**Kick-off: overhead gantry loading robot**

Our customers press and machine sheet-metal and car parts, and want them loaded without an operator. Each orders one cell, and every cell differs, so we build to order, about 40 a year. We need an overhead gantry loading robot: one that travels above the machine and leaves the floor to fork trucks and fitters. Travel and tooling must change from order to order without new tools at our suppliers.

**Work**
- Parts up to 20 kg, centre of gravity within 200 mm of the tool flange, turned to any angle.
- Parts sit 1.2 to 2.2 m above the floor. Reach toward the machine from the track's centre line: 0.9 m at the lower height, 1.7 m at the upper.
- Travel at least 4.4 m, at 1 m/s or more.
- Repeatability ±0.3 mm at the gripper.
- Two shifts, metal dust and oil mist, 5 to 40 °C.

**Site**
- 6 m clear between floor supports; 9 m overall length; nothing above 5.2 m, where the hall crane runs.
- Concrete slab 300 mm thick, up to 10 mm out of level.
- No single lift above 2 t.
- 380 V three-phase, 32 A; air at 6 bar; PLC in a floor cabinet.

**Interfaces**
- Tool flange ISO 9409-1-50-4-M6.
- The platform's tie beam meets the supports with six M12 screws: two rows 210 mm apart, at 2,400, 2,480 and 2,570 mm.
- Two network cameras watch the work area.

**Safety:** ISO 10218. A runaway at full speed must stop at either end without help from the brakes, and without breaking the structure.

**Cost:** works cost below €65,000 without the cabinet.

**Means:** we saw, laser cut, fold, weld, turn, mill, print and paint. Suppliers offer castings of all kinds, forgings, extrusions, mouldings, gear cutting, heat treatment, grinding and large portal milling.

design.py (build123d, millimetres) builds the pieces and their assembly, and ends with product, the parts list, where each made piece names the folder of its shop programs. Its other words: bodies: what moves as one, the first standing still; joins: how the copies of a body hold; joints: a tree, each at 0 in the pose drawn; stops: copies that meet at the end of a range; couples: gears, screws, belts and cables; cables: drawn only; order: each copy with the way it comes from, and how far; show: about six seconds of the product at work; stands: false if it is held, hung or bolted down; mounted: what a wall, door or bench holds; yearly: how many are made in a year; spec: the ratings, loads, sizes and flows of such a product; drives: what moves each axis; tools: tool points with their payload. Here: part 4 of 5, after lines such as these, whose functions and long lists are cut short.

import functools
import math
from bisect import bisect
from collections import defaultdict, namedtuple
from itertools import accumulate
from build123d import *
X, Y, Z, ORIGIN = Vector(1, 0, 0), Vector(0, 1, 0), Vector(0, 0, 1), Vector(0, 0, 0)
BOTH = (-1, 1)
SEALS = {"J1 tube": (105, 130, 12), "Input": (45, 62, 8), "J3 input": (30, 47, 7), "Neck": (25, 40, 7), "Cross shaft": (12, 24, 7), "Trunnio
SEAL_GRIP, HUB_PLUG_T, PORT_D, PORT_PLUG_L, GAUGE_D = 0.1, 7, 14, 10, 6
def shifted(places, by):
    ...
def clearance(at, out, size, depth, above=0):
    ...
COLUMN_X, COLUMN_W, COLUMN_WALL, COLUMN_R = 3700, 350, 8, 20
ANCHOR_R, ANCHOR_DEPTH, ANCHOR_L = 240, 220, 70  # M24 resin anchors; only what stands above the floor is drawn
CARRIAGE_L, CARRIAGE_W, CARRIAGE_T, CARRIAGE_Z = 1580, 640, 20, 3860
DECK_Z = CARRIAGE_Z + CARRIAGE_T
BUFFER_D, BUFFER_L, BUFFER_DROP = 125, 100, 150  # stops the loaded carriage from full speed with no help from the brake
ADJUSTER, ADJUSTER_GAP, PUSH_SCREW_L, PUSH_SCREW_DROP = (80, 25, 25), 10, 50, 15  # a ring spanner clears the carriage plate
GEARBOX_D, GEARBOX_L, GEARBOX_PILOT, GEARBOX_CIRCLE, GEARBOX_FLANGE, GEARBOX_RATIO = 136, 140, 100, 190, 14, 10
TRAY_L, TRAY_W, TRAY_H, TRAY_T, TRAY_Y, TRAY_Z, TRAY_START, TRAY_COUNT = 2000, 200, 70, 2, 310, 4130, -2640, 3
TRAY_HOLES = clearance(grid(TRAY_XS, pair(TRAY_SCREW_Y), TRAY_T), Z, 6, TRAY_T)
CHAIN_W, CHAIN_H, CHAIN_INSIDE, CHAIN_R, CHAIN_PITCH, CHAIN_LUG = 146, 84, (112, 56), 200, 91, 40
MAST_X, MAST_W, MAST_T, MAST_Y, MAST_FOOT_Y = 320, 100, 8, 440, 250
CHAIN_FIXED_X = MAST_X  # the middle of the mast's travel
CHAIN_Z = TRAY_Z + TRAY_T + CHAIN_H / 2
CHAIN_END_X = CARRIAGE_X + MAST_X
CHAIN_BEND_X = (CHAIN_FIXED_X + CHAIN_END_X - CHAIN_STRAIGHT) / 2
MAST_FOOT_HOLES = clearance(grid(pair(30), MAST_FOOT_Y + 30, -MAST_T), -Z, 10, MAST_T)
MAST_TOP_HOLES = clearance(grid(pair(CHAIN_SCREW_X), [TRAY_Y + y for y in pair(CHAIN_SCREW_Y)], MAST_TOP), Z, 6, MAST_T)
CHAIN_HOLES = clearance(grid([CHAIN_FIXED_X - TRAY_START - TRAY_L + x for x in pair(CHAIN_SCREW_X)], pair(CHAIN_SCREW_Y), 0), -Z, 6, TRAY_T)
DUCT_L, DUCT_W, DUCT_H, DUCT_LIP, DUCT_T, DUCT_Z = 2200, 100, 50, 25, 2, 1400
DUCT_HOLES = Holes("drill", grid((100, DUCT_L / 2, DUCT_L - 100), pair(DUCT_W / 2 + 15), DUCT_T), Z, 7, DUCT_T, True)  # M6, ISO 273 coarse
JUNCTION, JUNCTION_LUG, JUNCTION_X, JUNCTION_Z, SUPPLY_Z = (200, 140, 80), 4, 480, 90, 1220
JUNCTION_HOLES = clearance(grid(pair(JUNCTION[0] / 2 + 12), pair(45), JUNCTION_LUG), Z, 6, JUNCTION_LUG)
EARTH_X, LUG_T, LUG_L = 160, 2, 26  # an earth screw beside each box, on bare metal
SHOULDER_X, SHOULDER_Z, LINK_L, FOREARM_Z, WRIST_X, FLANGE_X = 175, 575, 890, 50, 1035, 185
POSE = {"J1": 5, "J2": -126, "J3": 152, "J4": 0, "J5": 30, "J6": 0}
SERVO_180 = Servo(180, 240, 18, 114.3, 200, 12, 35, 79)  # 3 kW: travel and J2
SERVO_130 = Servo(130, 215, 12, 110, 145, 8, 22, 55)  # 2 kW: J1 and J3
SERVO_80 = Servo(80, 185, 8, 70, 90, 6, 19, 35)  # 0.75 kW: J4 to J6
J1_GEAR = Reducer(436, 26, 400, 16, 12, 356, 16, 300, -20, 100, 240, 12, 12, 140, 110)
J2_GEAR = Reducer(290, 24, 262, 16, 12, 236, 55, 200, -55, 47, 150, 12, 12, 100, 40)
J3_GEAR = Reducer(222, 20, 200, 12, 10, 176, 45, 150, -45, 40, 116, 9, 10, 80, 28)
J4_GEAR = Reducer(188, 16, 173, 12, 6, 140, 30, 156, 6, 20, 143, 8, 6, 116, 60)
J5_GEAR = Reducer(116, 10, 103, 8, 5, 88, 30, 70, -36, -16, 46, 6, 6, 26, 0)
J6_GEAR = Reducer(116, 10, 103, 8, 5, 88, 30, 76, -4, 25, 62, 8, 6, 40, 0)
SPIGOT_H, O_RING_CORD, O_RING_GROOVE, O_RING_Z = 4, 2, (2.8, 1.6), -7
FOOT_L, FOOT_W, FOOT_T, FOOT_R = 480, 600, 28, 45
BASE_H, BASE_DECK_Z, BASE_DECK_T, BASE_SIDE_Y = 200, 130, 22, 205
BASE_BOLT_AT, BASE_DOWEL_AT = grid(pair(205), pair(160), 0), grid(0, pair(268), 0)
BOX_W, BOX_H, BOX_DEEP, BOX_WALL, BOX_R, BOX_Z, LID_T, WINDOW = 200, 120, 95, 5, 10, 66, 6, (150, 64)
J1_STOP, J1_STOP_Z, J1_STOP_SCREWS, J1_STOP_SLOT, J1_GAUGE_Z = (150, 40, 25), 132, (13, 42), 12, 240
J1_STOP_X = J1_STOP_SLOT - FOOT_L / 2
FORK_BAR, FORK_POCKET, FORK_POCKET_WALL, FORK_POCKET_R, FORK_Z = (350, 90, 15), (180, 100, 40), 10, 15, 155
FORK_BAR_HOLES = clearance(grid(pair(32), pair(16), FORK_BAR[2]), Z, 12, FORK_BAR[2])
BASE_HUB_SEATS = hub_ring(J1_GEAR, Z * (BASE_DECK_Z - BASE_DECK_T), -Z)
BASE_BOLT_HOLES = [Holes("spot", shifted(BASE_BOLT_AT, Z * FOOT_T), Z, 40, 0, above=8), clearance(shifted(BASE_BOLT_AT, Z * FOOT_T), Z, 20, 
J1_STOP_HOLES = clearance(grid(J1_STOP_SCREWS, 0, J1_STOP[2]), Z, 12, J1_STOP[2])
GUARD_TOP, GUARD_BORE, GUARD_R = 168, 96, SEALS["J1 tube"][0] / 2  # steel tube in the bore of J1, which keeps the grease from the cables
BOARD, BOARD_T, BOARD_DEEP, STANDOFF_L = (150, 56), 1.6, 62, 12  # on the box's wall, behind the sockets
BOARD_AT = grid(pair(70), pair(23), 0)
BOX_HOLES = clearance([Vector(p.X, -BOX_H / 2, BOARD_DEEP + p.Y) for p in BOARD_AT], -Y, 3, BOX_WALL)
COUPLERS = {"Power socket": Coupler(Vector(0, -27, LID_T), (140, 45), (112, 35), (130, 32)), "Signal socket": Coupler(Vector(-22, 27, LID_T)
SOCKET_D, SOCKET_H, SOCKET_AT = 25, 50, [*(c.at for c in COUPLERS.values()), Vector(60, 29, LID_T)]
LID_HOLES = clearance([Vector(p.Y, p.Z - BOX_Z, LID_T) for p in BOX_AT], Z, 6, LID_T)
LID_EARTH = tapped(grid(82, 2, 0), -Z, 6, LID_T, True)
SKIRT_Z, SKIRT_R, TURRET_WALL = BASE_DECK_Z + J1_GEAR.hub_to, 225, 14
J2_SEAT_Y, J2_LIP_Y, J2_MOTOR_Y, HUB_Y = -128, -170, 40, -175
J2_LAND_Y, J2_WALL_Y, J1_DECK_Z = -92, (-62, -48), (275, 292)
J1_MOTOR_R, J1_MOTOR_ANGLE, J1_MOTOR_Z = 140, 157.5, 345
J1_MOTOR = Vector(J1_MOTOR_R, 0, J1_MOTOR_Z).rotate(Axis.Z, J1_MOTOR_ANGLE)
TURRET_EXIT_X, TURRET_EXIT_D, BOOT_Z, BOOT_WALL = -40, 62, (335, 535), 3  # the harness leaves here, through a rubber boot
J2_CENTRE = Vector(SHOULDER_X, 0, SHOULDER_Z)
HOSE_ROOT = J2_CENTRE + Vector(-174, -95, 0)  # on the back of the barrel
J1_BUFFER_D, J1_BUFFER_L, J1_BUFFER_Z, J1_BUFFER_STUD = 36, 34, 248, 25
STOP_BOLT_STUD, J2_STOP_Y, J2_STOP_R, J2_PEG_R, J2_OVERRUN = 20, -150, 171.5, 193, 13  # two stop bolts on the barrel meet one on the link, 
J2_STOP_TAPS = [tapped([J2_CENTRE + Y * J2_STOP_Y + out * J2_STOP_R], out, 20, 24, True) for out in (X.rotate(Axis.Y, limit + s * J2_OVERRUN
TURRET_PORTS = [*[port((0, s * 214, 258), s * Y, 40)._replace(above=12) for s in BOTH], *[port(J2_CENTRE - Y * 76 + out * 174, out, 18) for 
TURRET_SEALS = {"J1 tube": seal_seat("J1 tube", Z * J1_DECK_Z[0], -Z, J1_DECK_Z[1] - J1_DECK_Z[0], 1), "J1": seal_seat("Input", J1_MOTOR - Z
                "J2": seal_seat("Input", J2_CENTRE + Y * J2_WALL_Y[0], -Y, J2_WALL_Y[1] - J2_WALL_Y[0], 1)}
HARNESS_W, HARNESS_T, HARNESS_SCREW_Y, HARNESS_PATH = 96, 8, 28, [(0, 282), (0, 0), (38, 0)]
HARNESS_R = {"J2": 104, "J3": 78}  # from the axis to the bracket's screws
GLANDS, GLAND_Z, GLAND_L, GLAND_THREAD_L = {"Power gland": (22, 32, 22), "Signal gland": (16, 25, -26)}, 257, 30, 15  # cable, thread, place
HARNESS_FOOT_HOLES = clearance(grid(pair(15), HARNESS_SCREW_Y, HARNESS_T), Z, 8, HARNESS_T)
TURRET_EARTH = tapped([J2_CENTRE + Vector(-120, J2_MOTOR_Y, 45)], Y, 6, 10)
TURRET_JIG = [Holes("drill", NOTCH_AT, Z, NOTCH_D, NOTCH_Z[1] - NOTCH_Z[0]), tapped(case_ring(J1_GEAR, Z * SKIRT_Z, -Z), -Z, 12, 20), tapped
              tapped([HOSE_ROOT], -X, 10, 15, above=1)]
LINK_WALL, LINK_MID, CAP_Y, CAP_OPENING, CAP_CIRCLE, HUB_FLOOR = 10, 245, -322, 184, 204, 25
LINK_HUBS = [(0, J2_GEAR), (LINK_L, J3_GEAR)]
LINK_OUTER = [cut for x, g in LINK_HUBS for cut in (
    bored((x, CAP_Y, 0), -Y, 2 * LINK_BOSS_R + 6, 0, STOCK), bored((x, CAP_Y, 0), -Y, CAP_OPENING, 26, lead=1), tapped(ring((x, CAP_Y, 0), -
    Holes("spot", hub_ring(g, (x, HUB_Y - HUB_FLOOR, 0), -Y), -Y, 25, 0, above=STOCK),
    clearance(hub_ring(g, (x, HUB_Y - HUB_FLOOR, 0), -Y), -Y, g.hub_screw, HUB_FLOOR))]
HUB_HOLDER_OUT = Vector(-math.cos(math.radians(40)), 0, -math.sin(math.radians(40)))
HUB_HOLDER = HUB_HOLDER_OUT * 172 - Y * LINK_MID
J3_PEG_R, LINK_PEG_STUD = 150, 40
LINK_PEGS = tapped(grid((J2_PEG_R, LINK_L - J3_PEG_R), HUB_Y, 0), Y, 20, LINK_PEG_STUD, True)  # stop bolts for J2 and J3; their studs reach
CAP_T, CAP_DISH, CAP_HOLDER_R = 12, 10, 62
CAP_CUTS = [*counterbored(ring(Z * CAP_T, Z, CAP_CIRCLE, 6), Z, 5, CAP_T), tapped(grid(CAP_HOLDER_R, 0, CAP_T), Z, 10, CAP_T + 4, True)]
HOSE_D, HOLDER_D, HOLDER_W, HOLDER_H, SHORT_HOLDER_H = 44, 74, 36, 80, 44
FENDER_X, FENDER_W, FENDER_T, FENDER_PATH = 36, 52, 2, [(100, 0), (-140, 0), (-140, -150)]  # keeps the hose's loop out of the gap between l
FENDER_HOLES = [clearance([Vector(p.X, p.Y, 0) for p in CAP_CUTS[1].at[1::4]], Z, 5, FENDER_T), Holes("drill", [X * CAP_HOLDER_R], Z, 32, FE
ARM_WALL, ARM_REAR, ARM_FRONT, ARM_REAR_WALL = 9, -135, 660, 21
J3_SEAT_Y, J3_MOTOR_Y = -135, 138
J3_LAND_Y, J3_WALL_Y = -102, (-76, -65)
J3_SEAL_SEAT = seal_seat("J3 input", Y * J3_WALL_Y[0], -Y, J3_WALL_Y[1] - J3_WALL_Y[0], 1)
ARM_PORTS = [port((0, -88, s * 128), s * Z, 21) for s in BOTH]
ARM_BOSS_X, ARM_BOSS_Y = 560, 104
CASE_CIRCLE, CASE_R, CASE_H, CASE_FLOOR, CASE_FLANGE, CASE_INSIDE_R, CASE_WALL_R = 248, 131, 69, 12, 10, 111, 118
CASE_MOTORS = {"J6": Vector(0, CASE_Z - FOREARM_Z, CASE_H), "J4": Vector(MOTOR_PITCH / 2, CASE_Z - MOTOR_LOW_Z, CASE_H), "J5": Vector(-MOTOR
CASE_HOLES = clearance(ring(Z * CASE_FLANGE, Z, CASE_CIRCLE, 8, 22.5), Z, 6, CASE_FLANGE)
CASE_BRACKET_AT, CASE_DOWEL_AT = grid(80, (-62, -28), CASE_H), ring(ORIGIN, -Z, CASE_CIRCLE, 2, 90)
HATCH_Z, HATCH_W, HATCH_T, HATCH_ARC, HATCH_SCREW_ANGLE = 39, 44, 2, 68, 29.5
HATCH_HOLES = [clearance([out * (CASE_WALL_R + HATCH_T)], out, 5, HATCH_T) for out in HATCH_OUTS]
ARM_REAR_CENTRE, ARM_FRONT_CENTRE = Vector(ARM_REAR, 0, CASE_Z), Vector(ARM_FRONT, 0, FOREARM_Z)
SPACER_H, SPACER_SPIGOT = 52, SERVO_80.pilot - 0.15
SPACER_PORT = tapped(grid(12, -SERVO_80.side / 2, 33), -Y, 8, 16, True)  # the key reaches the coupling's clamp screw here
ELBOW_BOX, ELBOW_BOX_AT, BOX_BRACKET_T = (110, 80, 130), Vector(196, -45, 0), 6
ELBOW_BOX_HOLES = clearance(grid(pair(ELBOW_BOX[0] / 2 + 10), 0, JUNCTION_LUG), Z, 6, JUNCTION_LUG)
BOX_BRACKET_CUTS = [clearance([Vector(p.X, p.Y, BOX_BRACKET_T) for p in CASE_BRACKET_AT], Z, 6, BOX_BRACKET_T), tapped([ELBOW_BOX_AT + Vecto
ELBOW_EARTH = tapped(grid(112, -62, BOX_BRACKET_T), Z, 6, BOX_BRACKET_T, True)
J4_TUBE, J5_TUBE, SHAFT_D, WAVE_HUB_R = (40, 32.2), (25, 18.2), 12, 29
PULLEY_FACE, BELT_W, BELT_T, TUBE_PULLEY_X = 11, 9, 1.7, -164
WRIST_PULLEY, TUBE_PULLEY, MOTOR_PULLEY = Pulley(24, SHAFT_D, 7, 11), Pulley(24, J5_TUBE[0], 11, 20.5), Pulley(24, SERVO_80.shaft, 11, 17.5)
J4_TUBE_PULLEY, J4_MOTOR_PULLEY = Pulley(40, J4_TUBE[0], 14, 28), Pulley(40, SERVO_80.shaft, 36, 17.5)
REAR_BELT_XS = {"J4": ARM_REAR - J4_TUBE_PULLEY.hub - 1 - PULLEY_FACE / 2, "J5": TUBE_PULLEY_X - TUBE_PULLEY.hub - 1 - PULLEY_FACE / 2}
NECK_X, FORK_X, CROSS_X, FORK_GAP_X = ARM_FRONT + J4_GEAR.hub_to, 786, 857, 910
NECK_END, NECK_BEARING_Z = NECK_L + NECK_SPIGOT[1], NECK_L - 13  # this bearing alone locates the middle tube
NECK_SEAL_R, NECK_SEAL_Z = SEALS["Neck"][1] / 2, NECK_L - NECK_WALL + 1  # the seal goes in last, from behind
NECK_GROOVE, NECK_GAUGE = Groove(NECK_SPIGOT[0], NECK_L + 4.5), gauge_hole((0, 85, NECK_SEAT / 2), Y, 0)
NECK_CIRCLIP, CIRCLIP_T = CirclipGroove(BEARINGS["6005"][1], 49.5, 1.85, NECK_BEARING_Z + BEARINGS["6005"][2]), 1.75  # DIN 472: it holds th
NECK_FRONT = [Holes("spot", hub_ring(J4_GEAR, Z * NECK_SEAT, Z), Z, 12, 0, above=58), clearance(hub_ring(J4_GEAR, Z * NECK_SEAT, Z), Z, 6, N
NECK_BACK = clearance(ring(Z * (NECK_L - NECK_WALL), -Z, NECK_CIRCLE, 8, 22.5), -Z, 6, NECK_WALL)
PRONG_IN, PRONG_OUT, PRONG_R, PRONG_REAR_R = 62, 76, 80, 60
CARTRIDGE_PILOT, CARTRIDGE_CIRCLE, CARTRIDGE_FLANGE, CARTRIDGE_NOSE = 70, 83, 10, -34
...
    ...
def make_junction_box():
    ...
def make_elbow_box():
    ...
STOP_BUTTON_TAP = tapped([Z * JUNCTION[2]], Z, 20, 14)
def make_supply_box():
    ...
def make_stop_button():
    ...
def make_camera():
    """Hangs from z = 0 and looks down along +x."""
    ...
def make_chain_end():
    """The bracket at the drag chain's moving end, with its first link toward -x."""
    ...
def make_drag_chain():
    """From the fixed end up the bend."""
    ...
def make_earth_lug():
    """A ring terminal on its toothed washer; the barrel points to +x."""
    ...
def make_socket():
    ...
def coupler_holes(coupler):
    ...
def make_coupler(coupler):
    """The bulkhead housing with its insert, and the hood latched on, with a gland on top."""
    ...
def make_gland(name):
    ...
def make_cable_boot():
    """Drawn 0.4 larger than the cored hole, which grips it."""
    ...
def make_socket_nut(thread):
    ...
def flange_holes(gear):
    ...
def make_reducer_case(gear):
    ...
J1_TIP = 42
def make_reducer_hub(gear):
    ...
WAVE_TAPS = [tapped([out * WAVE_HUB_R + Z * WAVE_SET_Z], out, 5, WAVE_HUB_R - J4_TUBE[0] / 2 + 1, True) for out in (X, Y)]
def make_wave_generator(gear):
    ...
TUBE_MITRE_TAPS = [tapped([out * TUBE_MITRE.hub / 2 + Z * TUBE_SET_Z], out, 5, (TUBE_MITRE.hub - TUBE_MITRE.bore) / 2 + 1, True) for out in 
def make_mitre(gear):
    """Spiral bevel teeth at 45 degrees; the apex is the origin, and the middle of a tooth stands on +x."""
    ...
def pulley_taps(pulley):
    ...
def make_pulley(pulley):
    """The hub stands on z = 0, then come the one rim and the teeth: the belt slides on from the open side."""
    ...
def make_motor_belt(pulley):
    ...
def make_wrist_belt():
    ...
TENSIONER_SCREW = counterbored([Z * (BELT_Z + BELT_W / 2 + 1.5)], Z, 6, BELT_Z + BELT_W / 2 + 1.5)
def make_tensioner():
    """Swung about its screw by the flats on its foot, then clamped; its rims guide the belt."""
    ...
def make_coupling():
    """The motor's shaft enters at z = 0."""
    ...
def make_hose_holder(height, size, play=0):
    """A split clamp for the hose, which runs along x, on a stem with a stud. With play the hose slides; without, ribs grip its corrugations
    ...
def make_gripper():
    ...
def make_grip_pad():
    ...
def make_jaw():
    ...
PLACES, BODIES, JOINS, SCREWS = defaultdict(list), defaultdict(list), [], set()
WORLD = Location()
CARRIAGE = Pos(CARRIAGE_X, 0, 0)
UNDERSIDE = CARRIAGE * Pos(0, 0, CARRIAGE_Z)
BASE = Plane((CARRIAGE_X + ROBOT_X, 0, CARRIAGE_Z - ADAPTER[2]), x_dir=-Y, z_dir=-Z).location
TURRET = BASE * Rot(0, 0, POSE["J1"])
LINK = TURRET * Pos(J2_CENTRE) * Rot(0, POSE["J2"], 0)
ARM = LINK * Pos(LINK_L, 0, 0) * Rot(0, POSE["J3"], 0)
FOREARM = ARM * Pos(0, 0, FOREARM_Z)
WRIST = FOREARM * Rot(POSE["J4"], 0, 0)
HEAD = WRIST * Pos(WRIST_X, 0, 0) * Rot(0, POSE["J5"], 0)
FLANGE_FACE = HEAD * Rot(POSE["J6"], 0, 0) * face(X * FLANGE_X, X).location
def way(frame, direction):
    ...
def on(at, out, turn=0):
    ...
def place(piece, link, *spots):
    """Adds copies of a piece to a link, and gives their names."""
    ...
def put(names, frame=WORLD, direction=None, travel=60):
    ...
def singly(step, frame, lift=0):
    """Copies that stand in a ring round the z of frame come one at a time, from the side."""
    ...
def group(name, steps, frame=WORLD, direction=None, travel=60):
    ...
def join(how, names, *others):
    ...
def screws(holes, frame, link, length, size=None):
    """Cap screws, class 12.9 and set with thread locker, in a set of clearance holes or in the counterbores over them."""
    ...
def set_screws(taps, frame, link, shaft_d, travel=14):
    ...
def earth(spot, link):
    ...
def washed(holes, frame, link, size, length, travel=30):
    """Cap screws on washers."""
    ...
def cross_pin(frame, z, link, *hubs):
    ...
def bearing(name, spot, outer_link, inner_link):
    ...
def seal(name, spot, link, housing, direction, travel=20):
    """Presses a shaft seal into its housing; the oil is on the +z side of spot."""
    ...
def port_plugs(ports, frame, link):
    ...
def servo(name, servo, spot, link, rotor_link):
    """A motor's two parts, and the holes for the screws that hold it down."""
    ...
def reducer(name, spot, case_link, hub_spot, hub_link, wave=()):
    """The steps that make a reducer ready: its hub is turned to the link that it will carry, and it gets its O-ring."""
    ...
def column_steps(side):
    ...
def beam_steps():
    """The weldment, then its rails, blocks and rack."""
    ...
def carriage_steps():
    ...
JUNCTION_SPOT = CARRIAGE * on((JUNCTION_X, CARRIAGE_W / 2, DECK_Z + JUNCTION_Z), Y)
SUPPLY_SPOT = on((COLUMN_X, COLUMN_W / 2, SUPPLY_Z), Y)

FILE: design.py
EARTHS = {"frame": on((COLUMN_X, COLUMN_W / 2, SUPPLY_Z - EARTH_X), Y, -90), "carriage": CARRIAGE * on((JUNCTION_X + EARTH_X, CARRIAGE_W / 2, DECK_Z + JUNCTION_Z), Y, 180)}
CHAIN_FIXED, CHAIN_BEND = Pos(CHAIN_FIXED_X, TRAY_Y, CHAIN_Z), Pos(CHAIN_BEND_X, TRAY_Y, CHAIN_Z + CHAIN_R)
CHAIN_MOVING = Pos(CHAIN_END_X, TRAY_Y, CHAIN_Z + 2 * CHAIN_R) * Rot(180, 0, 0)


def cable_way_steps():
    trays = [Pos(TRAY_START + k * TRAY_L, TRAY_Y, TRAY_Z) for k in range(TRAY_COUNT)]
    steps = [step for tray in trays for step in (put(place("Tray", "frame", tray), tray, Z, 90), screws(TRAY_HOLES, tray, "frame", 10))]
    chain = place("Drag chain", "frame", CHAIN_FIXED) + place("Chain end", "carriage", CHAIN_MOVING)
    mast, duct = UNDERSIDE * Pos(MAST_X, 0, 0), Plane((COLUMN_X, COLUMN_W / 2, DUCT_Z), x_dir=Z, z_dir=Y).location
    return steps + [put(chain, WORLD, Z, 120), screws(CHAIN_HOLES, trays[1], "frame", 10),
                    put(place("Junction box", "carriage", JUNCTION_SPOT), WORLD, Y), screws(JUNCTION_HOLES, JUNCTION_SPOT, "carriage", 14),
                    put(place("Chain mast", "carriage", mast), WORLD, Y, 250), screws(MAST_FOOT_HOLES, mast, "carriage", 25), screws(MAST_TOP_HOLES, mast, "carriage", 16),
                    put(place("Duct", "frame", duct), WORLD, Y), screws(DUCT_HOLES, duct, "frame", 12, 6),
                    put(place("Supply box", "frame", SUPPLY_SPOT), WORLD, Y), screws(JUNCTION_HOLES, SUPPLY_SPOT, "frame", 14), put(place("Stop button", "frame", SUPPLY_SPOT * Pos(STOP_BUTTON_TAP.at[0])), WORLD, Y),
                    *[step for link, spot in EARTHS.items() for step in earth(spot, link)]]


LID = BASE * Plane((-FOOT_L / 2 - BOX_DEEP, 0, BOX_Z), x_dir=-Y, z_dir=-X).location
LID_LUG = LID * on(LID_EARTH.at[0], -Z, 180)
BOX_SPOT = LID * on(ORIGIN, -Z)
BOARD_SPOT = BOX_SPOT * on((0, BOX_WALL + STANDOFF_L - BOX_H / 2, BOARD_DEEP), Y, 180)


def base_steps():
    base = place("Base", "carriage", BASE)
    seat = on(Z * SKIRT_Z, -Z)
    turret = [put(place("Turret", "turret", TURRET)), seal("J1 tube", TURRET * on(TURRET_SEALS["J1 tube"][1].at[0], -Z), "turret", "Turret-1", Z, 80),
              *group("J1 reducer", reducer("J1", TURRET * seat, "turret", BASE * seat, "carriage"), BASE, -Z, 80), screws(flange_holes(J1_GEAR), TURRET * seat, "turret", 30)]
    steps = [put(base), *group("turret", turret, BASE, Z, 120), screws(clearance(BASE_HUB_SEATS, -Z, 12, 0), BASE, "carriage", 40),
             put(join("press", place("Cable guard", "carriage", BASE * Pos(0, 0, BASE_DECK_Z - SPIGOT_H)), "J1 reducer hub-1"), BASE, -Z, GUARD_TOP + 140)]
    for s in BOTH:
        side = BASE * on((0, s * BASE_SIDE_Y, FORK_Z), s * Y)
        bar = place("Fork bar", "carriage", side)
        pockets = [join("weld", place("Fork pocket", "carriage", BASE * on((e * FORK_BAR[0] / 2, s * (BASE_SIDE_Y + FORK_POCKET[0] / 2), FORK_Z), e * X)), *bar) for e in BOTH]
        steps += [*group(f"fork pockets {s}", [put(bar), put(pockets[0], BASE, -X), put(pockets[1], BASE, X)], side, Z), screws(FORK_BAR_HOLES, side, "carriage", 30)]
    panel = [put(place("Connector lid", "carriage", LID)), put(place("Socket", "carriage", LID * Pos(SOCKET_AT[2])), LID, Z), put(place("Socket nut", "carriage", LID * on(SOCKET_AT[2] - Z * LID_T, -Z)), LID, -Z, 20), *earth(LID_LUG, "carriage")]
    for name, coupler in COUPLERS.items():
        panel += [put(place(name, "carriage", LID * Pos(coupler.at)), LID, Z, 150), screws(coupler_holes(coupler), LID * Pos(coupler.at), "carriage", 10)]
    board = [put(place("Brake board", "carriage", BOARD_SPOT)), put(place("Standoff", "carriage", *[BOARD_SPOT * on(p, -Z) for p in BOARD_AT]), BOARD_SPOT, -Z), screws(clearance(shifted(BOARD_AT, Z * BOARD_T), Z, 3, 0), BOARD_SPOT, "carriage", 6)]
    box = [put(place("Connector box", "carriage", BOX_SPOT)), *group("brake board", board, BOX_SPOT, Z, 80), screws(BOX_HOLES, BOX_SPOT, "carriage", 10)]
    stop = BASE * Plane((J1_STOP_X, 0, J1_STOP_Z), x_dir=Z, z_dir=-X).location
    return steps + [*group("connector box", box, LID, Z), *group("connector panel", panel, LID, Z), screws(LID_HOLES, LID, "carriage", 110),
                    put(place("J1 stop", "carriage", stop), stop, Z), screws(J1_STOP_HOLES, stop, "carriage", 40)]


def keyed_motor(name, motor, spot, link, length):
    """A motor with its reducer's input gear, which enters the reducer along the shaft."""
    parts, bolts = servo(name, motor, spot, link, f"{name} rotor")
    gear, reach = place(f"{name} input gear", f"{name} rotor", spot), INPUT_GEARS[name][2]
    draw = screws(draw_holes(motor, reach), spot, f"{name} rotor", 30 if motor is SERVO_180 else 25)
    return [*group(f"{name} motor", [put(parts), put(gear, spot, Z, motor.reach + 5), draw], spot, -Z, reach + 10), screws(bolts, spot, link, length)]


INPUT_GEARS = {"J1": (SEALS["Input"][0], J1_TIP, J1_MOTOR_Z - SKIRT_Z + J1_GEAR.hub_from - 2), "J2": (52, J2_GEAR.bore - 1, J2_MOTOR_Y - HUB_Y - 8, (SEALS["Input"][0], J2_MOTOR_Y - J2_WALL_Y[0] + 2)),
               "J3": (36, J3_GEAR.bore - 1, J3_MOTOR_Y - HUB_Y - 8, (SEALS["J3 input"][0], J3_MOTOR_Y - J3_WALL_Y[0] + 2))}
HARNESS_SPOTS = {"turret": TURRET * Plane(J2_CENTRE + Vector(0, J2_MOTOR_Y, -HARNESS_R["J2"] - HARNESS_SCREW_Y), x_dir=-X, z_dir=Y).location,
                 "arm": ARM * Plane((HARNESS_R["J3"] + HARNESS_SCREW_Y, J3_MOTOR_Y, 0), x_dir=-Z, z_dir=Y).location}  # y points at the joint's axis
TURRET_LUG = TURRET * on(TURRET_EARTH.at[0], Y, 180)


def harness_steps(link):
    spot = HARNESS_SPOTS[link]
    steps = [put(place("Harness bracket", link, spot))]
    for (name, (_, _, x)), nut in zip(GLANDS.items(), ("Gland nut", "Socket nut")):
        steps += [put(place(name, link, spot * on((x, HARNESS_T, GLAND_Z), Y)), spot, Y, 20), put(place(nut, link, spot * on((x, 0, GLAND_Z), -Y)), spot, -Y, 20)]
    return [*group(f"{link} harness bracket", steps, spot, Z), screws(HARNESS_FOOT_HOLES, spot, link, 20)]


def hub_plug(name, gear, spot):
    """Closes the bore of a reducer's output."""
    return put(join("press", place(f"{name} hub plug", "link arm", spot * Pos(0, 0, gear.hub_to + SPIGOT_H)), f"{name} reducer hub-1"), spot, Z, 20)


def shoulder_steps():
    gear = TURRET * on(J2_CENTRE + Y * J2_SEAT_Y, -Y)
    steps = [put(place("J1 buffer", "turret", TURRET * on(TURRET_JIG[2].at[0], X)), TURRET, X, 30),
             put(join("press", place("Cable boot", "turret", TURRET * Pos(TURRET_EXIT_X, 0, 0)), "Turret-1"), TURRET, Z, 140),
             *port_plugs(TURRET_PORTS, TURRET, "turret"), *[put(place("Stop bolt", "turret", TURRET * on(t.at[0], t.out)), TURRET, t.out, 30) for t in J2_STOP_TAPS], *harness_steps("turret"), *earth(TURRET_LUG, "turret"),
             seal("Input", TURRET * on(TURRET_SEALS["J1"][0].at[0], -Z), "turret", "Turret-1", -Z, 40), seal("Input", TURRET * on(TURRET_SEALS["J2"][1].at[0], -Y), "turret", "Turret-1", Z, 130),
             *keyed_motor("J1", SERVO_130, TURRET * on(J1_MOTOR, -Z, -J1_MOTOR_ANGLE), "turret", 25),
             *group("J2 reducer", reducer("J2", gear, "turret", LINK * on(Y * J2_SEAT_Y, -Y), "link arm"), gear, Z, 120), screws(flange_holes(J2_GEAR)[0], gear, "turret", 45), hub_plug("J2", J2_GEAR, gear),
             *keyed_motor("J2", SERVO_180, TURRET * on(J2_CENTRE + Y * J2_MOTOR_Y, -Y, 180), "turret", 40),
             *group("link", [put(place("Link arm", "link arm", LINK)), put(place("Long stop bolt", "link arm", *[LINK * on(p, Y) for p in LINK_PEGS.at]), LINK, Y, LINK_PEG_STUD + 10)], gear, Z), *washed(LINK_OUTER[4], LINK, "link arm", 12, 45)]
    return steps


CASE_SPOT = ARM * on(ARM_REAR_CENTRE, -X)
ELBOW_BOX_SPOT = CASE_SPOT * Pos(ELBOW_BOX_AT + Z * (CASE_H + BOX_BRACKET_T))
ELBOW_LUG = CASE_SPOT * on(ELBOW_EARTH.at[0] + Z * CASE_H, Z, 90)
AXIAL = FOREARM * on(ORIGIN, X)  # z along the forearm


def cartridge_steps(name, spot, shaft_link, mitre, turn):
    """A cross shaft in its bearings and seal, with its mitre gear and pulley; spot is the gear's apex."""
    seat = spot * Pos(0, 0, PRONG_OUT)
    shell, spindle = place("Cartridge", "wrist", seat), place("Cross shaft", shaft_link, spot * Rot(0, 0, turn))
    steps = [put(shell), put(place("Cartridge O-ring", "wrist", seat * Pos(0, 0, CARTRIDGE_GROOVE.z)), seat, -Z, 40), seal("Cross shaft", seat * on(Z * CROSS_SEAL_Z, -Z), "wrist", *shell, Z)]
    nose, outer = (bearing("6001", seat * Pos(0, 0, z), "wrist", shaft_link) for z in (CARTRIDGE_NOSE, CARTRIDGE_FLANGE - CROSS_BEARING[2]))
    for rings in (nose, outer):
        join("press", rings[:1], *shell), join("press", rings[1:], *spindle)
    # The outer bearing goes on the shaft first. A stepped ram then bears on the shaft and on that bearing, and the anvil on both rings of the bearing in the nose
    steps += [put(nose, spot, -Z, 15), *group(f"{name} with its bearing", [put(spindle), put(outer, spot, Z, 35)], spot, Z, 100)]
    spot = spot * Rot(0, 0, turn)
    gear, pulley = place(mitre, shaft_link, spot), place("Wrist pulley", shaft_link, spot * Pos(0, 0, PRONG_OUT + CARTRIDGE_FLANGE))
    steps += [put(gear, spot, -Z, 35), cross_pin(spot, MITRE_PIN_Z, shaft_link, *gear, *spindle), put(pulley, spot, Z, 25), cross_pin(spot, PULLEY_PIN_Z, shaft_link, *pulley, *spindle)]
    return [*group(name, steps, seat, Z, 80), screws(CARTRIDGE_HOLES, seat, "wrist", 14)]

def wrist_steps():
    """The wrist with its three shafts, built aside."""
    gear4, neck = FOREARM * on(X * ARM_FRONT, X), WRIST * on(X * NECK_X, X)
    apex = WRIST * on(X * CROSS_X, -X)
    tube5, shaft6 = place("J5 tube", "J5 shaft", AXIAL), place("J6 shaft", "J6 rotor", AXIAL)
    (rear, nose), lip = J5_TUBE_X, SEALS["J6 shaft"][2]
    needles = join("press", place("Needle bearing", "J5 shaft", *[AXIAL * Pos(0, 0, x) for x in (rear + lip, nose - NEEDLE_L)]), *tube5)
    steadies = join("glue", place("Inner steady", "J5 shaft", *[AXIAL * Pos(0, 0, x) for x in INNER_STEADIES]), *tube5)
    front = bearing("6005", neck * Pos(0, 0, NECK_BEARING_Z), "wrist", "J5 shaft")
    body_ = place("Wrist neck", "wrist", neck)
    join("press", front[:1], *body_), join("press", front[1:], *tube5)
    small = place("Left mitre", "J6 rotor", apex)
    shafts = [put(tube5), put(steadies[:1], AXIAL, -Z, 380), put(steadies[1:], AXIAL, Z, 380), seal("J6 shaft", AXIAL * Pos(0, 0, nose - NEEDLE_SEAT_L), "J5 shaft", *tube5, Z), put(needles[1:], AXIAL, Z, 20),
              put(needles[:1], AXIAL, -Z, 20), seal("J6 shaft", AXIAL * Pos(0, 0, rear), "J5 shaft", *tube5, -Z), put(shaft6, AXIAL, -Z, 1050),
              put(place("Thrust bearing", "J6 rotor", AXIAL * Pos(0, 0, nose)), AXIAL, Z, 40), put(small, AXIAL, Z, 40), cross_pin(apex, MITRE_PIN_Z, "J6 rotor", *small, *shaft6),
              put(place("Tube mitre", "J5 shaft", apex), AXIAL, -Z, 1060), *set_screws(TUBE_MITRE_TAPS, apex, "J5 shaft", J5_TUBE[0])]
    steps = [put(body_), put(place("Neck O-ring", "wrist", neck * Pos(0, 0, NECK_GROOVE.z)), neck, Z, 20), put(front, AXIAL, Z, 30), put(place("Neck circlip", "wrist", neck * Pos(0, 0, NECK_CIRCLIP.z)), neck, Z, 20),
             *group("inner shafts", shafts, AXIAL, Z, 1020), seal("Neck", neck * Pos(0, 0, NECK_SEAL_Z), "wrist", *body_, -Z, 1000),  # a fitting sleeve takes the lip over the tube's dimples
             put(place("Wrist fork", "wrist", WRIST), AXIAL, Z, 80), screws(NECK_BACK, neck, "wrist", 35)]

    # The head goes between the prongs, and hangs on the J5 reducer and the trunnion
    gear5, gear6 = WRIST * on((WRIST_X, PRONG_OUT, 0), Y), HEAD * on(X * HEAD_FRONT, X)
    wave5, pulley5 = place("J5 wave generator", "J5 input", gear5), place("Wrist pulley", "J5 input", gear5 * Pos(0, 0, CARTRIDGE_FLANGE))
    groove = HEAD * on(HEAD_GROOVE.at, HEAD_GROOVE.out)
    head = [put(place("Wrist head", "head", HEAD)), put(place("Head O-ring", "head", groove * Pos(0, 0, O_RING_CORD / 2 - O_RING_GROOVE[1])), groove, Z, 30)]
    steps += [*group("head", head, HEAD, X, 200),
              *group("J5 reducer", [*reducer("J5", gear5, "wrist", HEAD * on(Y * PRONG_OUT, Y), "head", wave5), put(pulley5, gear5, Z, 25), cross_pin(gear5, PULLEY_PIN_Z - PRONG_OUT, "J5 input", *pulley5, *wave5)], gear5, Z),
              screws(flange_holes(J5_GEAR), gear5, "wrist", 14), screws(clearance(HEAD_TRUNNION[2].at, -Y, 6, 0), HEAD, "head", 18)]
    trunnion = HEAD * on(-Y * HEAD_SIDE, Y)
    rings = bearing("6810", trunnion * Pos(0, 0, SEALS["Trunnion"][2]), "head", "wrist")
    join("press", rings[:1], "Wrist head-1")
    steps += [put(rings, trunnion, -Z, 40), seal("Trunnion", trunnion, "head", "Wrist head-1", -Z, 40)]
    steps += cartridge_steps("J5 cross shaft", WRIST * on(X * CROSS_X, Y), "J5 cross shaft", "Big mitre", 180 / BIG_MITRE.teeth)
    steps += cartridge_steps("J6 cross shaft", WRIST * on(X * CROSS_X, -Y), "J6 cross shaft", "Small mitre", 180 / SMALL_MITRE.teeth)
    steps += cartridge_steps("J6 idler", WRIST * on(X * WRIST_X, -Y), "J6 idler", "Small mitre", 180 / SMALL_MITRE.teeth - POSE["J5"])
    apex6 = HEAD * on(ORIGIN, X)
    wave6, mitre6 = place("J6 wave generator", "J6 input", gear6), place("Left mitre", "J6 input", apex6)
    flange = FLANGE_FACE * Pos(0, 0, -FLANGE_T)
    steps += [*group("J6 reducer", [*reducer("J6", gear6, "head", FLANGE_FACE * Pos(0, 0, HEAD_FRONT - FLANGE_X), "flange", wave6), put(mitre6, gear6, -Z, 35), cross_pin(apex6, MITRE_PIN_Z, "J6 input", *mitre6, *wave6)], gear6, Z, 150),
              screws(flange_holes(J6_GEAR), gear6, "head", 14), put(place("Tool flange", "flange", flange), flange, Z), screws(FLANGE_HOLES, flange, "flange", 16)]
    for s in (1, -1):
        cover, tensioner = WRIST * on((WRIST_X, s * PRONG_OUT, 0), s * Y), WRIST * on(TENSIONER_TAPS[s].at[0], s * Y)
        steps += [put(place("Wrist belt", "wrist", WRIST * on((TENSIONER_X, s * (PRONG_OUT + BELT_Z), 0), Y)), cover, Z, 15),
                  {"put": place("Tensioner", "wrist", tensioner), "path": [[12 * v for v in way(WRIST, -Z)], [40 * v for v in way(cover, Z)]]}, screws(TENSIONER_SCREW, tensioner, "wrist", 35),
                  put(place("Belt cover", "wrist", cover), cover, Z), screws(COVER_HOLES, cover, "wrist", 25)]
    tube4 = place("J4 tube", "J4 shaft", AXIAL)
    needle = join("press", place("Tube needle bearing", "J4 shaft", AXIAL * Pos(0, 0, J4_TUBE_X[0] + SEALS["J5 tube"][2])), *tube4)  # the middle tube floats in it
    tube4 = [put(tube4), put(join("glue", place("Outer steady", "J4 shaft", AXIAL * Pos(0, 0, OUTER_STEADY)), *tube4), AXIAL, Z, 380), put(needle, AXIAL, -Z, 30), seal("J5 tube", AXIAL * Pos(0, 0, J4_TUBE_X[0]), "J4 shaft", *tube4, -Z)]
    steps += [*port_plugs(FORK_PORTS, WRIST, "wrist"), *port_plugs(HEAD_PORTS, HEAD, "head")]
    outer = [*reducer("J4", gear4, "arm", WRIST * on(X * ARM_FRONT, X), "wrist", place("J4 wave generator", "J4 shaft", gear4)), *group("J4 shaft", tube4, AXIAL, -Z, 80), *set_screws(WAVE_TAPS, gear4, "J4 shaft", J4_TUBE[0])]
    return [*group("J4 reducer", outer, AXIAL, Z, 860), screws(flange_holes(J4_GEAR), gear4, "arm", 20), *group("wrist", steps, AXIAL, Z, 920), *singly(screws(NECK_FRONT, neck, "wrist", 25), neck, 30)]


def forearm_steps():
    gear = ARM * on(Y * J3_SEAT_Y, -Y)
    housing = place("Arm housing", "arm", ARM)
    rear = bearing("6908", AXIAL * Pos(0, 0, ARM_REAR), "arm", "J4 shaft")
    join("press", rear[1:], "J4 tube-1")
    steps = [put(housing), *port_plugs(ARM_PORTS, ARM, "arm"), seal("J3 input", ARM * on(J3_SEAL_SEAT[1].at[0], -Y), "arm", *housing, Z, 120), *harness_steps("arm"),
             *group("J3 reducer", reducer("J3", gear, "arm", LINK * on((LINK_L, J3_SEAT_Y, 0), -Y), "link arm"), gear, Z, 100),
             screws(flange_holes(J3_GEAR)[0], gear, "arm", 40), hub_plug("J3", J3_GEAR, gear), *wrist_steps(), put(rear, AXIAL, -Z, 100)]

    # Behind the elbow: a belt each for J4 and J5, a coupling for J6
    coupling = join("clamp", place("Coupling", "J6 rotor", CASE_SPOT * on(CASE_MOTORS["J6"] + Z * (ARM_REAR - COUPLING_X + COUPLING_L - CASE_H), -Z, 90)), "J6 shaft-1", "Rotor 80-3")
    spots = {name: CASE_SPOT * on(p + Z * SPACER_H * (name == "J6"), -Z, 90 if name == "J6" else -90) for name, p in CASE_MOTORS.items()}
    motors = []
    for name, (wheel, pinion, belt), driven, driver in (("J4", ("J4 tube pulley", "J4 motor pulley", "J4 belt"), J4_TUBE_PULLEY, J4_MOTOR_PULLEY), ("J5", ("Tube pulley", "Motor pulley", "Motor belt"), TUBE_PULLEY, MOTOR_PULLEY)):
        x, run = REAR_BELT_XS[name], CASE_MOTORS[name] - CASE_MOTORS["J6"]
        tube_spot = AXIAL * on(Z * (x + driven.hub + 1 + PULLEY_FACE / 2), -Z)
        drive_spot = spots[name] * Pos(0, 0, x - ARM_REAR + CASE_H - driver.hub - 1 - PULLEY_FACE / 2)
        belt_spot = CASE_SPOT * Plane(CASE_MOTORS["J6"] + run / 2 + Z * (ARM_REAR - x - CASE_H), x_dir=run, z_dir=Z).location
        steps += [put(place(wheel, f"{name} shaft", tube_spot), AXIAL, -Z, 90), *set_screws(pulley_taps(driven), tube_spot, f"{name} shaft", driven.bore), put(place(belt, "arm", belt_spot), CASE_SPOT, Z, 80)]
        motor, bolts = servo(name, SERVO_80, spots[name], "arm", f"{name} rotor")
        ready = [put(motor), put(place(pinion, f"{name} rotor", drive_spot), drive_spot, Z, 35), *set_screws(pulley_taps(driver), drive_spot, f"{name} rotor", driver.bore)]
        motors += [*group(f"{name} motor", ready, CASE_SPOT, Z, 70), *washed(bolts, spots[name], "arm", 5, 20)]
    for turn in (0, 180):
        hatch = CASE_SPOT * Pos(0, 0, HATCH_Z) * Rot(0, 0, turn)
        motors += [put(place("Belt hatch", "arm", hatch), hatch, X, 30), *[screws(hole, hatch, "arm", 10) for hole in HATCH_HOLES]]
    steps += [put(place("Thrust bearing", "J6 rotor", AXIAL * Pos(0, 0, COUPLING_X)), AXIAL, -Z, 40), put(coupling, AXIAL, -Z, 40)]
    parts, _ = servo("J6", SERVO_80, spots["J6"], "arm", "J6 rotor")
    spacer, bracket = CASE_SPOT * Pos(CASE_MOTORS["J6"]), CASE_SPOT * Pos(0, 0, CASE_H)
    steps += [put(join("press", place("Dowel 6x16", "arm", *[CASE_SPOT * Pos(p - Z * 8) for p in CASE_DOWEL_AT]), *housing), CASE_SPOT, Z, 20),
              put(place("Gear case", "arm", CASE_SPOT), CASE_SPOT, Z, 140), screws(CASE_HOLES, CASE_SPOT, "arm", 20), *motors,
              put(place("Motor spacer", "arm", spacer), CASE_SPOT, Z, 200), put(parts, CASE_SPOT, Z, 160), screws(bolts, spots["J6"], "arm", 70), screws(SPACER_PORT, spacer, "arm", 10, 8),
              put(place("Box bracket", "arm", bracket), bracket, X, 60), screws(BOX_BRACKET_CUTS[0], bracket, "arm", 16), *earth(ELBOW_LUG, "arm"),
              put(place("Elbow box", "arm", ELBOW_BOX_SPOT), bracket, Z), screws(ELBOW_BOX_HOLES, ELBOW_BOX_SPOT, "arm", 10),
              *keyed_motor("J3", SERVO_130, ARM * on(Y * J3_MOTOR_Y, -Y, 180), "arm", 30)]
    return [*group("forearm", steps, gear, -Z, 60), *washed(LINK_OUTER[9], LINK, "link arm", 10, 40)]


CAPS = [LINK * on((x, CAP_Y, 0), -Y, 180 * bool(x)) for x, _ in LINK_HUBS]
HOLDERS = {"turret": TURRET * Plane(HOSE_ROOT, x_dir=-Z, z_dir=-X).location, "hub": LINK * Plane(HUB_HOLDER, x_dir=-Y, z_dir=HUB_HOLDER_OUT).location, "shoulder": CAPS[0] * Pos(CAP_HOLDER_R, 0, CAP_T), "elbow": CAPS[1] * Pos(CAP_HOLDER_R, 0, CAP_T) * Rot(0, 0, 180),
           "forearm": ARM * on((ARM_BOSS_X, ARM_BOSS_Y, FOREARM_Z), Y), "tool": FLANGE_FACE * Plane(TOOL_HOLDER_TAP.at[0], x_dir=Z, z_dir=X).location}
GRIPPER_SPOT = FLANGE_FACE * Pos(0, 0, TOOL_T + RISER[2])
PROTECTOR_SPOT = ARM * on((930, 202, 245), (1, 0, 0.1))


def dress_steps():
    steps = []
    fender = CAPS[1] * Pos(0, 0, CAP_T + FENDER_T)
    for cap, free in zip(CAPS, (range(6), (0, 2, 3, 4))):
        steps += [put(place("Hub cap", "link arm", cap), cap, Z), screws([cut._replace(at=[cut.at[k] for k in free]) for cut in CAP_CUTS[:2]], cap, "link arm", 14)]
    stand = [put(place("Tool plate", "flange", FLANGE_FACE)), put(place("Gripper riser", "flange", *[FLANGE_FACE * Pos(p.X, 0, TOOL_T) for p in RISER_HOLES.at[::2]]), FLANGE_FACE, Z),
             screws(clearance(shifted(RISER_HOLES.at, -Z * TOOL_T), -Z, 6, 0), FLANGE_FACE, "flange", 25)]
    steps += [put(place("Hose fender", "link arm", fender), fender, Z, 160), screws(FENDER_HOLES[0], fender, "link arm", 22),
              put(join("press", place("Dowel 6x16", "flange", FLANGE_FACE * Pos(0, TOOL_CIRCLE / 2, -8)), "Tool flange-1"), FLANGE_FACE, Z, 20),
              *group("gripper stand", stand, FLANGE_FACE, Z), screws(TOOL_HOLES, FLANGE_FACE, "flange", 16)]
    jaws = [GRIPPER_SPOT * Rot(0, 0, turn) * Pos(JAW_X, 0, GRIPPER[2]) for turn in (0, 180)]
    steps += [put(place("Gripper", "flange", GRIPPER_SPOT) + place("Jaw", "left jaw", jaws[0]) + place("Jaw", "right jaw", jaws[1]), FLANGE_FACE, Z), screws(GRIPPER_HOLES, GRIPPER_SPOT, "flange", 55)]
    for jaw, link in zip(jaws, ("left jaw", "right jaw")):
        finger = jaw * Pos(0, 0, JAW_RISE)
        blade = place("Finger", link, finger)
        steps += [put(blade, finger, Z), screws(FINGER_HOLES, finger, link, 20), put(join("glue", place("Grip pad", link, finger * Pos(-JAW[0] / 2, 0, FINGER_H)), *blade), finger, Z, 35)]
    kinds = {"turret": ("Hub holder", "turret"), "hub": ("Hub holder", "link arm"), "shoulder": ("Hose holder", "link arm"), "elbow": ("Hose holder", "link arm"), "forearm": ("Hose holder", "arm"), "tool": ("Tool holder", "flange")}
    return steps + [put(place(*kinds[name], spot), spot, Z, 20) for name, spot in HOLDERS.items()]


ORDER = [*column_steps(-1), *column_steps(1), *beam_steps(), *carriage_steps(), *cable_way_steps(),
         put(join("press", place("Dowel 12x30", "carriage", *[BASE * Pos(p - Z * 15) for p in BASE_DOWEL_AT]), "Adapter plate-1"), BASE, Z, 30),
         *group("arm", [*base_steps(), *shoulder_steps(), *forearm_steps()], BASE, Z, 200), *singly(screws(BASE_BOLT_HOLES[1], BASE, "carriage", 50), BASE), *dress_steps()]


def copies(name, piece):
    return [spot * piece for spot in PLACES[name]]


if __name__ == "__main__":
    assembly = Compound(children=[
        *copies("Base plate", make_base_plate()),  # Base plate
        *copies("Column", make_column()),  # Column
        *copies("Head plate", make_head_plate()),  # Head plate
        *copies("Gusset", make_gusset()),  # Gusset
        *copies("Tie pad", make_tie_pad()),  # Tie pad
        *copies("Anchor", shank(24, ANCHOR_L)),  # Anchor
        *copies("Levelling screw", make_bolt(24, 60)),  # Levelling screw
        *copies("Washer M24", make_washer(24)),  # Washer M24
        *copies("Nut M24", make_nut(24)),  # Nut M24
        *copies("Beam half", make_beam_half()),  # Beam half
        *copies("Foot plate", make_foot_plate()),  # Foot plate
        *copies("End plate", make_end_plate()),  # End plate
        *copies("Rail strip", make_rail_strip()),  # Rail strip
        *copies("Stop plate", make_stop_plate()),  # Stop plate
        *copies("Stop rib", make_stop_rib()),  # Stop rib
        *copies("Rack strip", make_rack_strip()),  # Rack strip
        *copies("Switch cam", make_switch_cam()),  # Switch cam
        *copies("Tray bracket", make_tray_bracket()),  # Tray bracket
        *copies("Guide block", make_guide_block()),  # Guide block
        *copies("Rail", make_rail("Rail")),  # Rail
        *copies("Short rail", make_rail("Short rail")),  # Short rail
        *copies("Rack", make_rack()),  # Rack
        *copies("Buffer", make_buffer(BUFFER_D, BUFFER_L, 12, 18)),  # Buffer
        *copies("Jack nut", make_nut(16)),  # Jack nut
        *copies("Jack screw", make_bolt(16, 70)),  # Jack screw
        *copies("Washer M20", make_washer(20)),  # Washer M20
        *copies("Head bolt", make_bolt(20, 70)),  # Head bolt
        *copies("Nut M20", make_nut(20)),  # Nut M20
        *copies("Camera", make_camera()),  # Camera
        *copies("Carriage plate", make_carriage_plate()),  # Carriage plate
        *copies("Side post", make_side_post()),  # Side post
        *copies("Bumper", make_bumper()),  # Bumper
        *copies("Block pad", make_block_pad()),  # Block pad
        *copies("Limit switch", make_limit_switch()),  # Limit switch
        *copies("Felt axle", make_felt_axle()),  # Felt axle
        *copies("Felt pinion", make_felt_pinion()),  # Felt pinion
        *copies("Lubricator", make_lubricator()),  # Lubricator
        *copies("Front plate", make_front_plate()),  # Front plate
        *copies("Clamp disc", make_clamp_disc()),  # Clamp disc
        *copies("Rear plate", make_rear_plate()),  # Rear plate
        *copies("Adapter plate", make_adapter_plate()),  # Adapter plate
        *copies("Servo 180", make_servo(SERVO_180)),  # Servo 180
        *copies("Rotor 180", make_rotor(SERVO_180)),  # Rotor 180
        *copies("Gearbox case", make_gearbox_case()),  # Gearbox case
        *copies("Gearbox carrier", make_gearbox_carrier()),  # Gearbox carrier
        *copies("Gearbox sun", make_input_gear(SERVO_180, 56, 24, GEARBOX_L - 48.5, clamped=True)),  # Gearbox sun
        *copies("Drive plate", make_drive_plate()),  # Drive plate
        *copies("Pinion", make_pinion()),  # Pinion
        *copies("End washer", make_end_washer()),  # End washer
        *copies("Washer M12", make_washer(12)),  # Washer M12
        *copies("Adjuster", make_adjuster()),  # Adjuster
        *copies("Lock nut", make_nut(10)),  # Lock nut
        *copies("Push screw", make_bolt(10, PUSH_SCREW_L)),  # Push screw
        *copies("Tray", make_tray()),  # Tray
        *copies("Drag chain", make_drag_chain()),  # Drag chain
        *copies("Chain end", make_chain_end()),  # Chain end
        *copies("Junction box", make_junction_box()),  # Junction box
        *copies("Chain mast", make_chain_mast()),  # Chain mast
        *copies("Duct", make_duct()),  # Duct
        *copies("Supply box", make_supply_box()),  # Supply box
        *copies("Stop button", make_stop_button()),  # Stop button
        *copies("Earth lug", make_earth_lug()),  # Earth lug
        *copies("Dowel 12x30", make_dowel(12, 30)),  # Dowel 12x30
        *copies("Base", make_base()),  # Base
        *copies("Turret", make_turret()),  # Turret
        *copies("J1 reducer case", make_reducer_case(J1_GEAR)),  # J1 reducer case
        *copies("J1 reducer hub", make_reducer_hub(J1_GEAR)),  # J1 reducer hub
        *copies("J1 O-ring", make_o_ring(J1_GEAR.pilot)),  # J1 O-ring
        *copies("Cable guard", make_cable_guard()),  # Cable guard
        *copies("Fork bar", make_fork_bar()),  # Fork bar
        *copies("Fork pocket", make_fork_pocket()),  # Fork pocket
        *copies("Connector lid", make_connector_lid()),  # Connector lid
        *copies("Socket", make_socket()),  # Socket
        *copies("Socket nut", make_socket_nut(SOCKET_D)),  # Socket nut
        *copies("Power socket", make_coupler(COUPLERS["Power socket"])),  # Power socket
        *copies("Signal socket", make_coupler(COUPLERS["Signal socket"])),  # Signal socket
        *copies("Standoff", sleeve(5.5, 3, STANDOFF_L)),  # Standoff
        *copies("Brake board", make_brake_board()),  # Brake board
        *copies("Connector box", make_connector_box()),  # Connector box
        *copies("J1 stop", make_j1_stop()),  # J1 stop
        *copies("J1 buffer", make_buffer(J1_BUFFER_D, J1_BUFFER_L, 24, J1_BUFFER_STUD)),  # J1 buffer
        *copies("Cable boot", make_cable_boot()),  # Cable boot
        *copies("Stop bolt", make_buffer(J1_BUFFER_D, J1_BUFFER_L, 20, STOP_BOLT_STUD)),  # Stop bolt
        *copies("Long stop bolt", make_buffer(J1_BUFFER_D, J1_BUFFER_L, 20, LINK_PEG_STUD)),  # Long stop bolt
        *copies("Port plug", make_set_screw(PORT_D, PORT_PLUG_L)),  # Port plug
        *copies("J1 tube seal", make_seal("J1 tube")),  # J1 tube seal
        *copies("Input seal", make_seal("Input")),  # Input seal
        *copies("J3 input seal", make_seal("J3 input")),  # J3 input seal
        *copies("Neck seal", make_seal("Neck")),  # Neck seal
        *copies("Cross shaft seal", make_seal("Cross shaft")),  # Cross shaft seal
        *copies("Trunnion seal", make_seal("Trunnion")),  # Trunnion seal
        *copies("J6 shaft seal", make_seal("J6 shaft")),  # J6 shaft seal
        *copies("J5 tube seal", make_seal("J5 tube")),  # J5 tube seal
        *copies("J2 hub plug", make_hub_plug(J2_GEAR)),  # J2 hub plug
        *copies("J3 hub plug", make_hub_plug(J3_GEAR)),  # J3 hub plug
        *copies("Neck O-ring", make_o_ring(NECK_GROOVE.d)),  # Neck O-ring
        *copies("Cartridge O-ring", make_o_ring(CARTRIDGE_GROOVE.d)),  # Cartridge O-ring
        *copies("Harness bracket", make_harness_bracket()),  # Harness bracket
        *copies("Power gland", make_gland("Power gland")),  # Power gland
        *copies("Signal gland", make_gland("Signal gland")),  # Signal gland
        *copies("Gland nut", make_socket_nut(GLANDS["Power gland"][1])),  # Gland nut
        *copies("Servo 130", make_servo(SERVO_130)),  # Servo 130
        *copies("Rotor 130", make_rotor(SERVO_130)),  # Rotor 130

        *copies("J1 input gear", make_input_gear(SERVO_130, *INPUT_GEARS["J1"])),  # J1 input gear
        *copies("J2 reducer case", make_reducer_case(J2_GEAR)),  # J2 reducer case
        *copies("J2 reducer hub", make_reducer_hub(J2_GEAR)),  # J2 reducer hub
        *copies("J2 O-ring", make_o_ring(J2_GEAR.pilot)),  # J2 O-ring
        *copies("J2 input gear", make_input_gear(SERVO_180, *INPUT_GEARS["J2"])),  # J2 input gear
        *copies("Link arm", make_link_arm()),  # Link arm
        *copies("Arm housing", make_arm_housing()),  # Arm housing
        *copies("Bearing 6908 outer", make_bearing_ring("6908", True)),  # Bearing 6908 outer
        *copies("Bearing 6908 inner", make_bearing_ring("6908", False)),  # Bearing 6908 inner
        *copies("J3 reducer case", make_reducer_case(J3_GEAR)),  # J3 reducer case
        *copies("J3 reducer hub", make_reducer_hub(J3_GEAR)),  # J3 reducer hub
        *copies("J3 O-ring", make_o_ring(J3_GEAR.pilot)),  # J3 O-ring
        *copies("J5 tube", make_j5_tube()),  # J5 tube
        *copies("J6 shaft", make_j6_shaft()),  # J6 shaft
        *copies("Needle bearing", sleeve(NEEDLE_D, SHAFT_D + 0.04, NEEDLE_L)),  # Needle bearing
        *copies("Inner steady", make_steady(J5_TUBE, SHAFT_D)),  # Inner steady
        *copies("Bearing 6005 outer", make_bearing_ring("6005", True)),  # Bearing 6005 outer
        *copies("Bearing 6005 inner", make_bearing_ring("6005", False)),  # Bearing 6005 inner
        *copies("Neck circlip", make_circlip(NECK_CIRCLIP)),  # Neck circlip
        *copies("Wrist neck", make_wrist_neck()),  # Wrist neck
        *copies("Small mitre", make_mitre(SMALL_MITRE)),  # Small mitre
        *copies("Left mitre", make_mitre(LEFT_MITRE)),  # Left mitre
        *copies("Tube mitre", make_mitre(TUBE_MITRE)),  # Tube mitre
        *copies("Set screw", make_set_screw(5, 8)),  # Set screw
        *copies("Spring pin", make_dowel(PIN_D, PIN_L)),  # Spring pin
        *copies("Thrust bearing", sleeve(THRUST_D, SHAFT_D + 0.04, THRUST_T)),  # Thrust bearing
        *copies("Wrist fork", make_wrist_fork()),  # Wrist fork
        *copies("J5 wave generator", make_wave_generator(J5_GEAR)),  # J5 wave generator
        *copies("Wrist pulley", make_pulley(WRIST_PULLEY)),  # Wrist pulley
        *copies("Wrist head", make_wrist_head()),  # Wrist head
        *copies("Head O-ring", make_o_ring(HEAD_O_RING_BORE + 2 * O_RING_GROOVE[1])),  # Head O-ring
        *copies("J5 reducer case", make_reducer_case(J5_GEAR)),  # J5 reducer case
        *copies("J5 reducer hub", make_reducer_hub(J5_GEAR)),  # J5 reducer hub
        *copies("J5 O-ring", make_o_ring(J5_GEAR.pilot)),  # J5 O-ring
        *copies("Cartridge", make_cartridge()),  # Cartridge
        *copies("Cross shaft", make_cross_shaft()),  # Cross shaft
        *copies("Bearing 6001 outer", make_bearing_ring("6001", True)),  # Bearing 6001 outer
        *copies("Bearing 6001 inner", make_bearing_ring("6001", False)),  # Bearing 6001 inner
        *copies("Big mitre", make_mitre(BIG_MITRE)),  # Big mitre
        *copies("Bearing 6810 outer", make_bearing_ring("6810", True)),  # Bearing 6810 outer
        *copies("Bearing 6810 inner", make_bearing_ring("6810", False)),  # Bearing 6810 inner
        *copies("J6 wave generator", make_wave_generator(J6_GEAR)),  # J6 wave generator
        *copies("J6 reducer case", make_reducer_case(J6_GEAR)),  # J6 reducer case
        *copies("J6 reducer hub", make_reducer_hub(J6_GEAR)),  # J6 reducer hub
        *copies("J6 O-ring", make_o_ring(J6_GEAR.pilot)),  # J6 O-ring
        *copies("Tool flange", make_tool_flange()),  # Tool flange
        *copies("Wrist belt", make_wrist_belt()),  # Wrist belt
        *copies("Tensioner", make_tensioner()),  # Tensioner
        *copies("Belt cover", make_belt_cover()),  # Belt cover
        *copies("J4 tube", make_j4_tube()),  # J4 tube
        *copies("Outer steady", make_steady(J4_TUBE, J5_TUBE[0])),  # Outer steady
        *copies("J4 wave generator", make_wave_generator(J4_GEAR)),  # J4 wave generator
        *copies("J4 reducer case", make_reducer_case(J4_GEAR)),  # J4 reducer case
        *copies("J4 reducer hub", make_reducer_hub(J4_GEAR)),  # J4 reducer hub
        *copies("J4 O-ring", make_o_ring(J4_GEAR.pilot)),  # J4 O-ring
        *copies("Tube needle bearing", sleeve(SEALS["J5 tube"][1], J5_TUBE[0] + 0.04, TUBE_NEEDLE_L)),  # Tube needle bearing
        *copies("J4 tube pulley", make_pulley(J4_TUBE_PULLEY)),  # J4 tube pulley
        *copies("Coupling", make_coupling()),  # Coupling
        *copies("Tube pulley", make_pulley(TUBE_PULLEY)),  # Tube pulley
        *copies("Servo 80", make_servo(SERVO_80)),  # Servo 80
        *copies("Rotor 80", make_rotor(SERVO_80)),  # Rotor 80
        *copies("Motor pulley", make_pulley(MOTOR_PULLEY)),  # Motor pulley
        *copies("Gear case", make_gear_case()),  # Gear case
        *copies("J4 motor pulley", make_pulley(J4_MOTOR_PULLEY)),  # J4 motor pulley
        *copies("J4 belt", make_motor_belt(J4_MOTOR_PULLEY)),  # J4 belt
        *copies("Belt hatch", make_belt_hatch()),  # Belt hatch
        *copies("Dowel 6x16", make_dowel(6, 16)),  # Dowel 6x16
        *copies("Motor belt", make_motor_belt(MOTOR_PULLEY)),  # Motor belt
        *copies("Washer M5", make_washer(5)),  # Washer M5
        *copies("Motor spacer", make_motor_spacer()),  # Motor spacer
        *copies("Box bracket", make_box_bracket()),  # Box bracket
        *copies("Elbow box", make_elbow_box()),  # Elbow box
        *copies("J3 input gear", make_input_gear(SERVO_130, *INPUT_GEARS["J3"])),  # J3 input gear
        *copies("Washer M10", make_washer(10)),  # Washer M10
        *copies("Hub cap", make_hub_cap()),  # Hub cap
        *copies("Tool plate", make_tool_plate()),  # Tool plate
        *copies("Gripper", make_gripper()),  # Gripper
        *copies("Jaw", make_jaw()),  # Jaw
        *copies("Finger", make_finger()),  # Finger
        *copies("Grip pad", make_grip_pad()),  # Grip pad
        *copies("Hub holder", make_hose_holder(SHORT_HOLDER_H, 10)),  # Hub holder
        *copies("Hose holder", make_hose_holder(HOLDER_H, 10, 1)),  # Hose holder
        *copies("Tool holder", make_hose_holder(SHORT_HOLDER_H, 8)),  # Tool holder
        *copies("Hose fender", make_hose_fender()),  # Hose fender
        *copies("Gripper riser", make_gripper_riser()),  # Gripper riser
        *copies("Screw M3x6", make_cap_screw(3, 6)),  # Screw M3x6
        *copies("Screw M3x10", make_cap_screw(3, 10)),  # Screw M3x10
        *copies("Screw M4x10", make_cap_screw(4, 10)),  # Screw M4x10
        *copies("Screw M5x10", make_cap_screw(5, 10)),  # Screw M5x10
        *copies("Screw M5x14", make_cap_screw(5, 14)),  # Screw M5x14
        *copies("Screw M5x20", make_cap_screw(5, 20)),  # Screw M5x20
        *copies("Screw M5x22", make_cap_screw(5, 22)),  # Screw M5x22
        *copies("Screw M5x25", make_cap_screw(5, 25)),  # Screw M5x25
        *copies("Screw M6x8", make_cap_screw(6, 8)),  # Screw M6x8
        *copies("Screw M6x10", make_cap_screw(6, 10)),  # Screw M6x10
        *copies("Screw M6x12", make_cap_screw(6, 12)),  # Screw M6x12
        *copies("Screw M6x14", make_cap_screw(6, 14)),  # Screw M6x14
        *copies("Screw M6x16", make_cap_screw(6, 16)),  # Screw M6x16
        *copies("Screw M6x18", make_cap_screw(6, 18)),  # Screw M6x18
        *copies("Screw M6x20", make_cap_screw(6, 20)),  # Screw M6x20
        *copies("Screw M6x25", make_cap_screw(6, 25)),  # Screw M6x25
        *copies("Screw M6x35", make_cap_screw(6, 35)),  # Screw M6x35
        *copies("Screw M6x55", make_cap_screw(6, 55)),  # Screw M6x55
        *copies("Screw M6x70", make_cap_screw(6, 70)),  # Screw M6x70
        *copies("Screw M6x110", make_cap_screw(6, 110)),  # Screw M6x110
        *copies("Screw M8x10", make_cap_screw(8, 10)),  # Screw M8x10
        *copies("Screw M8x20", make_cap_screw(8, 20)),  # Screw M8x20
        *copies("Screw M8x25", make_cap_screw(8, 25)),  # Screw M8x25
        *copies("Screw M8x30", make_cap_screw(8, 30)),  # Screw M8x30
        *copies("Screw M8x35", make_cap_screw(8, 35)),  # Screw M8x35
        *copies("Screw M10x25", make_cap_screw(10, 25)),  # Screw M10x25
        *copies("Screw M10x30", make_cap_screw(10, 30)),  # Screw M10x30
        *copies("Screw M10x40", make_cap_screw(10, 40)),  # Screw M10x40
        *copies("Screw M12x12", make_cap_screw(12, 12)),  # Screw M12x12
        *copies("Screw M12x25", make_cap_screw(12, 25)),  # Screw M12x25
        *copies("Screw M12x30", make_cap_screw(12, 30)),  # Screw M12x30
        *copies("Screw M12x35", make_cap_screw(12, 35)),  # Screw M12x35
        *copies("Screw M12x40", make_cap_screw(12, 40)),  # Screw M12x40
        *copies("Screw M12x45", make_cap_screw(12, 45)),  # Screw M12x45
        *copies("Screw M12x60", make_cap_screw(12, 60)),  # Screw M12x60
        *copies("Screw M16x40", make_cap_screw(16, 40)),  # Screw M16x40
        *copies("Screw M20x50", make_cap_screw(20, 50)),  # Screw M20x50
    ])


# ================================================================ the product
WHITE, ORANGE, BLACK, GREY, STEEL, ALUMINIUM = "#d3d0c4 paint", "#ee5a24 paint", "#232427 paint", "#9b9ea0 paint", "steel", "aluminium"
S235, S355, SHEET, AL, CAST_AL, IRON, C45 = "mild steel S235", "structural steel S355", "steel DC01", "aluminium 6061-T6", "aluminium A356", "ductile iron", "steel C45"
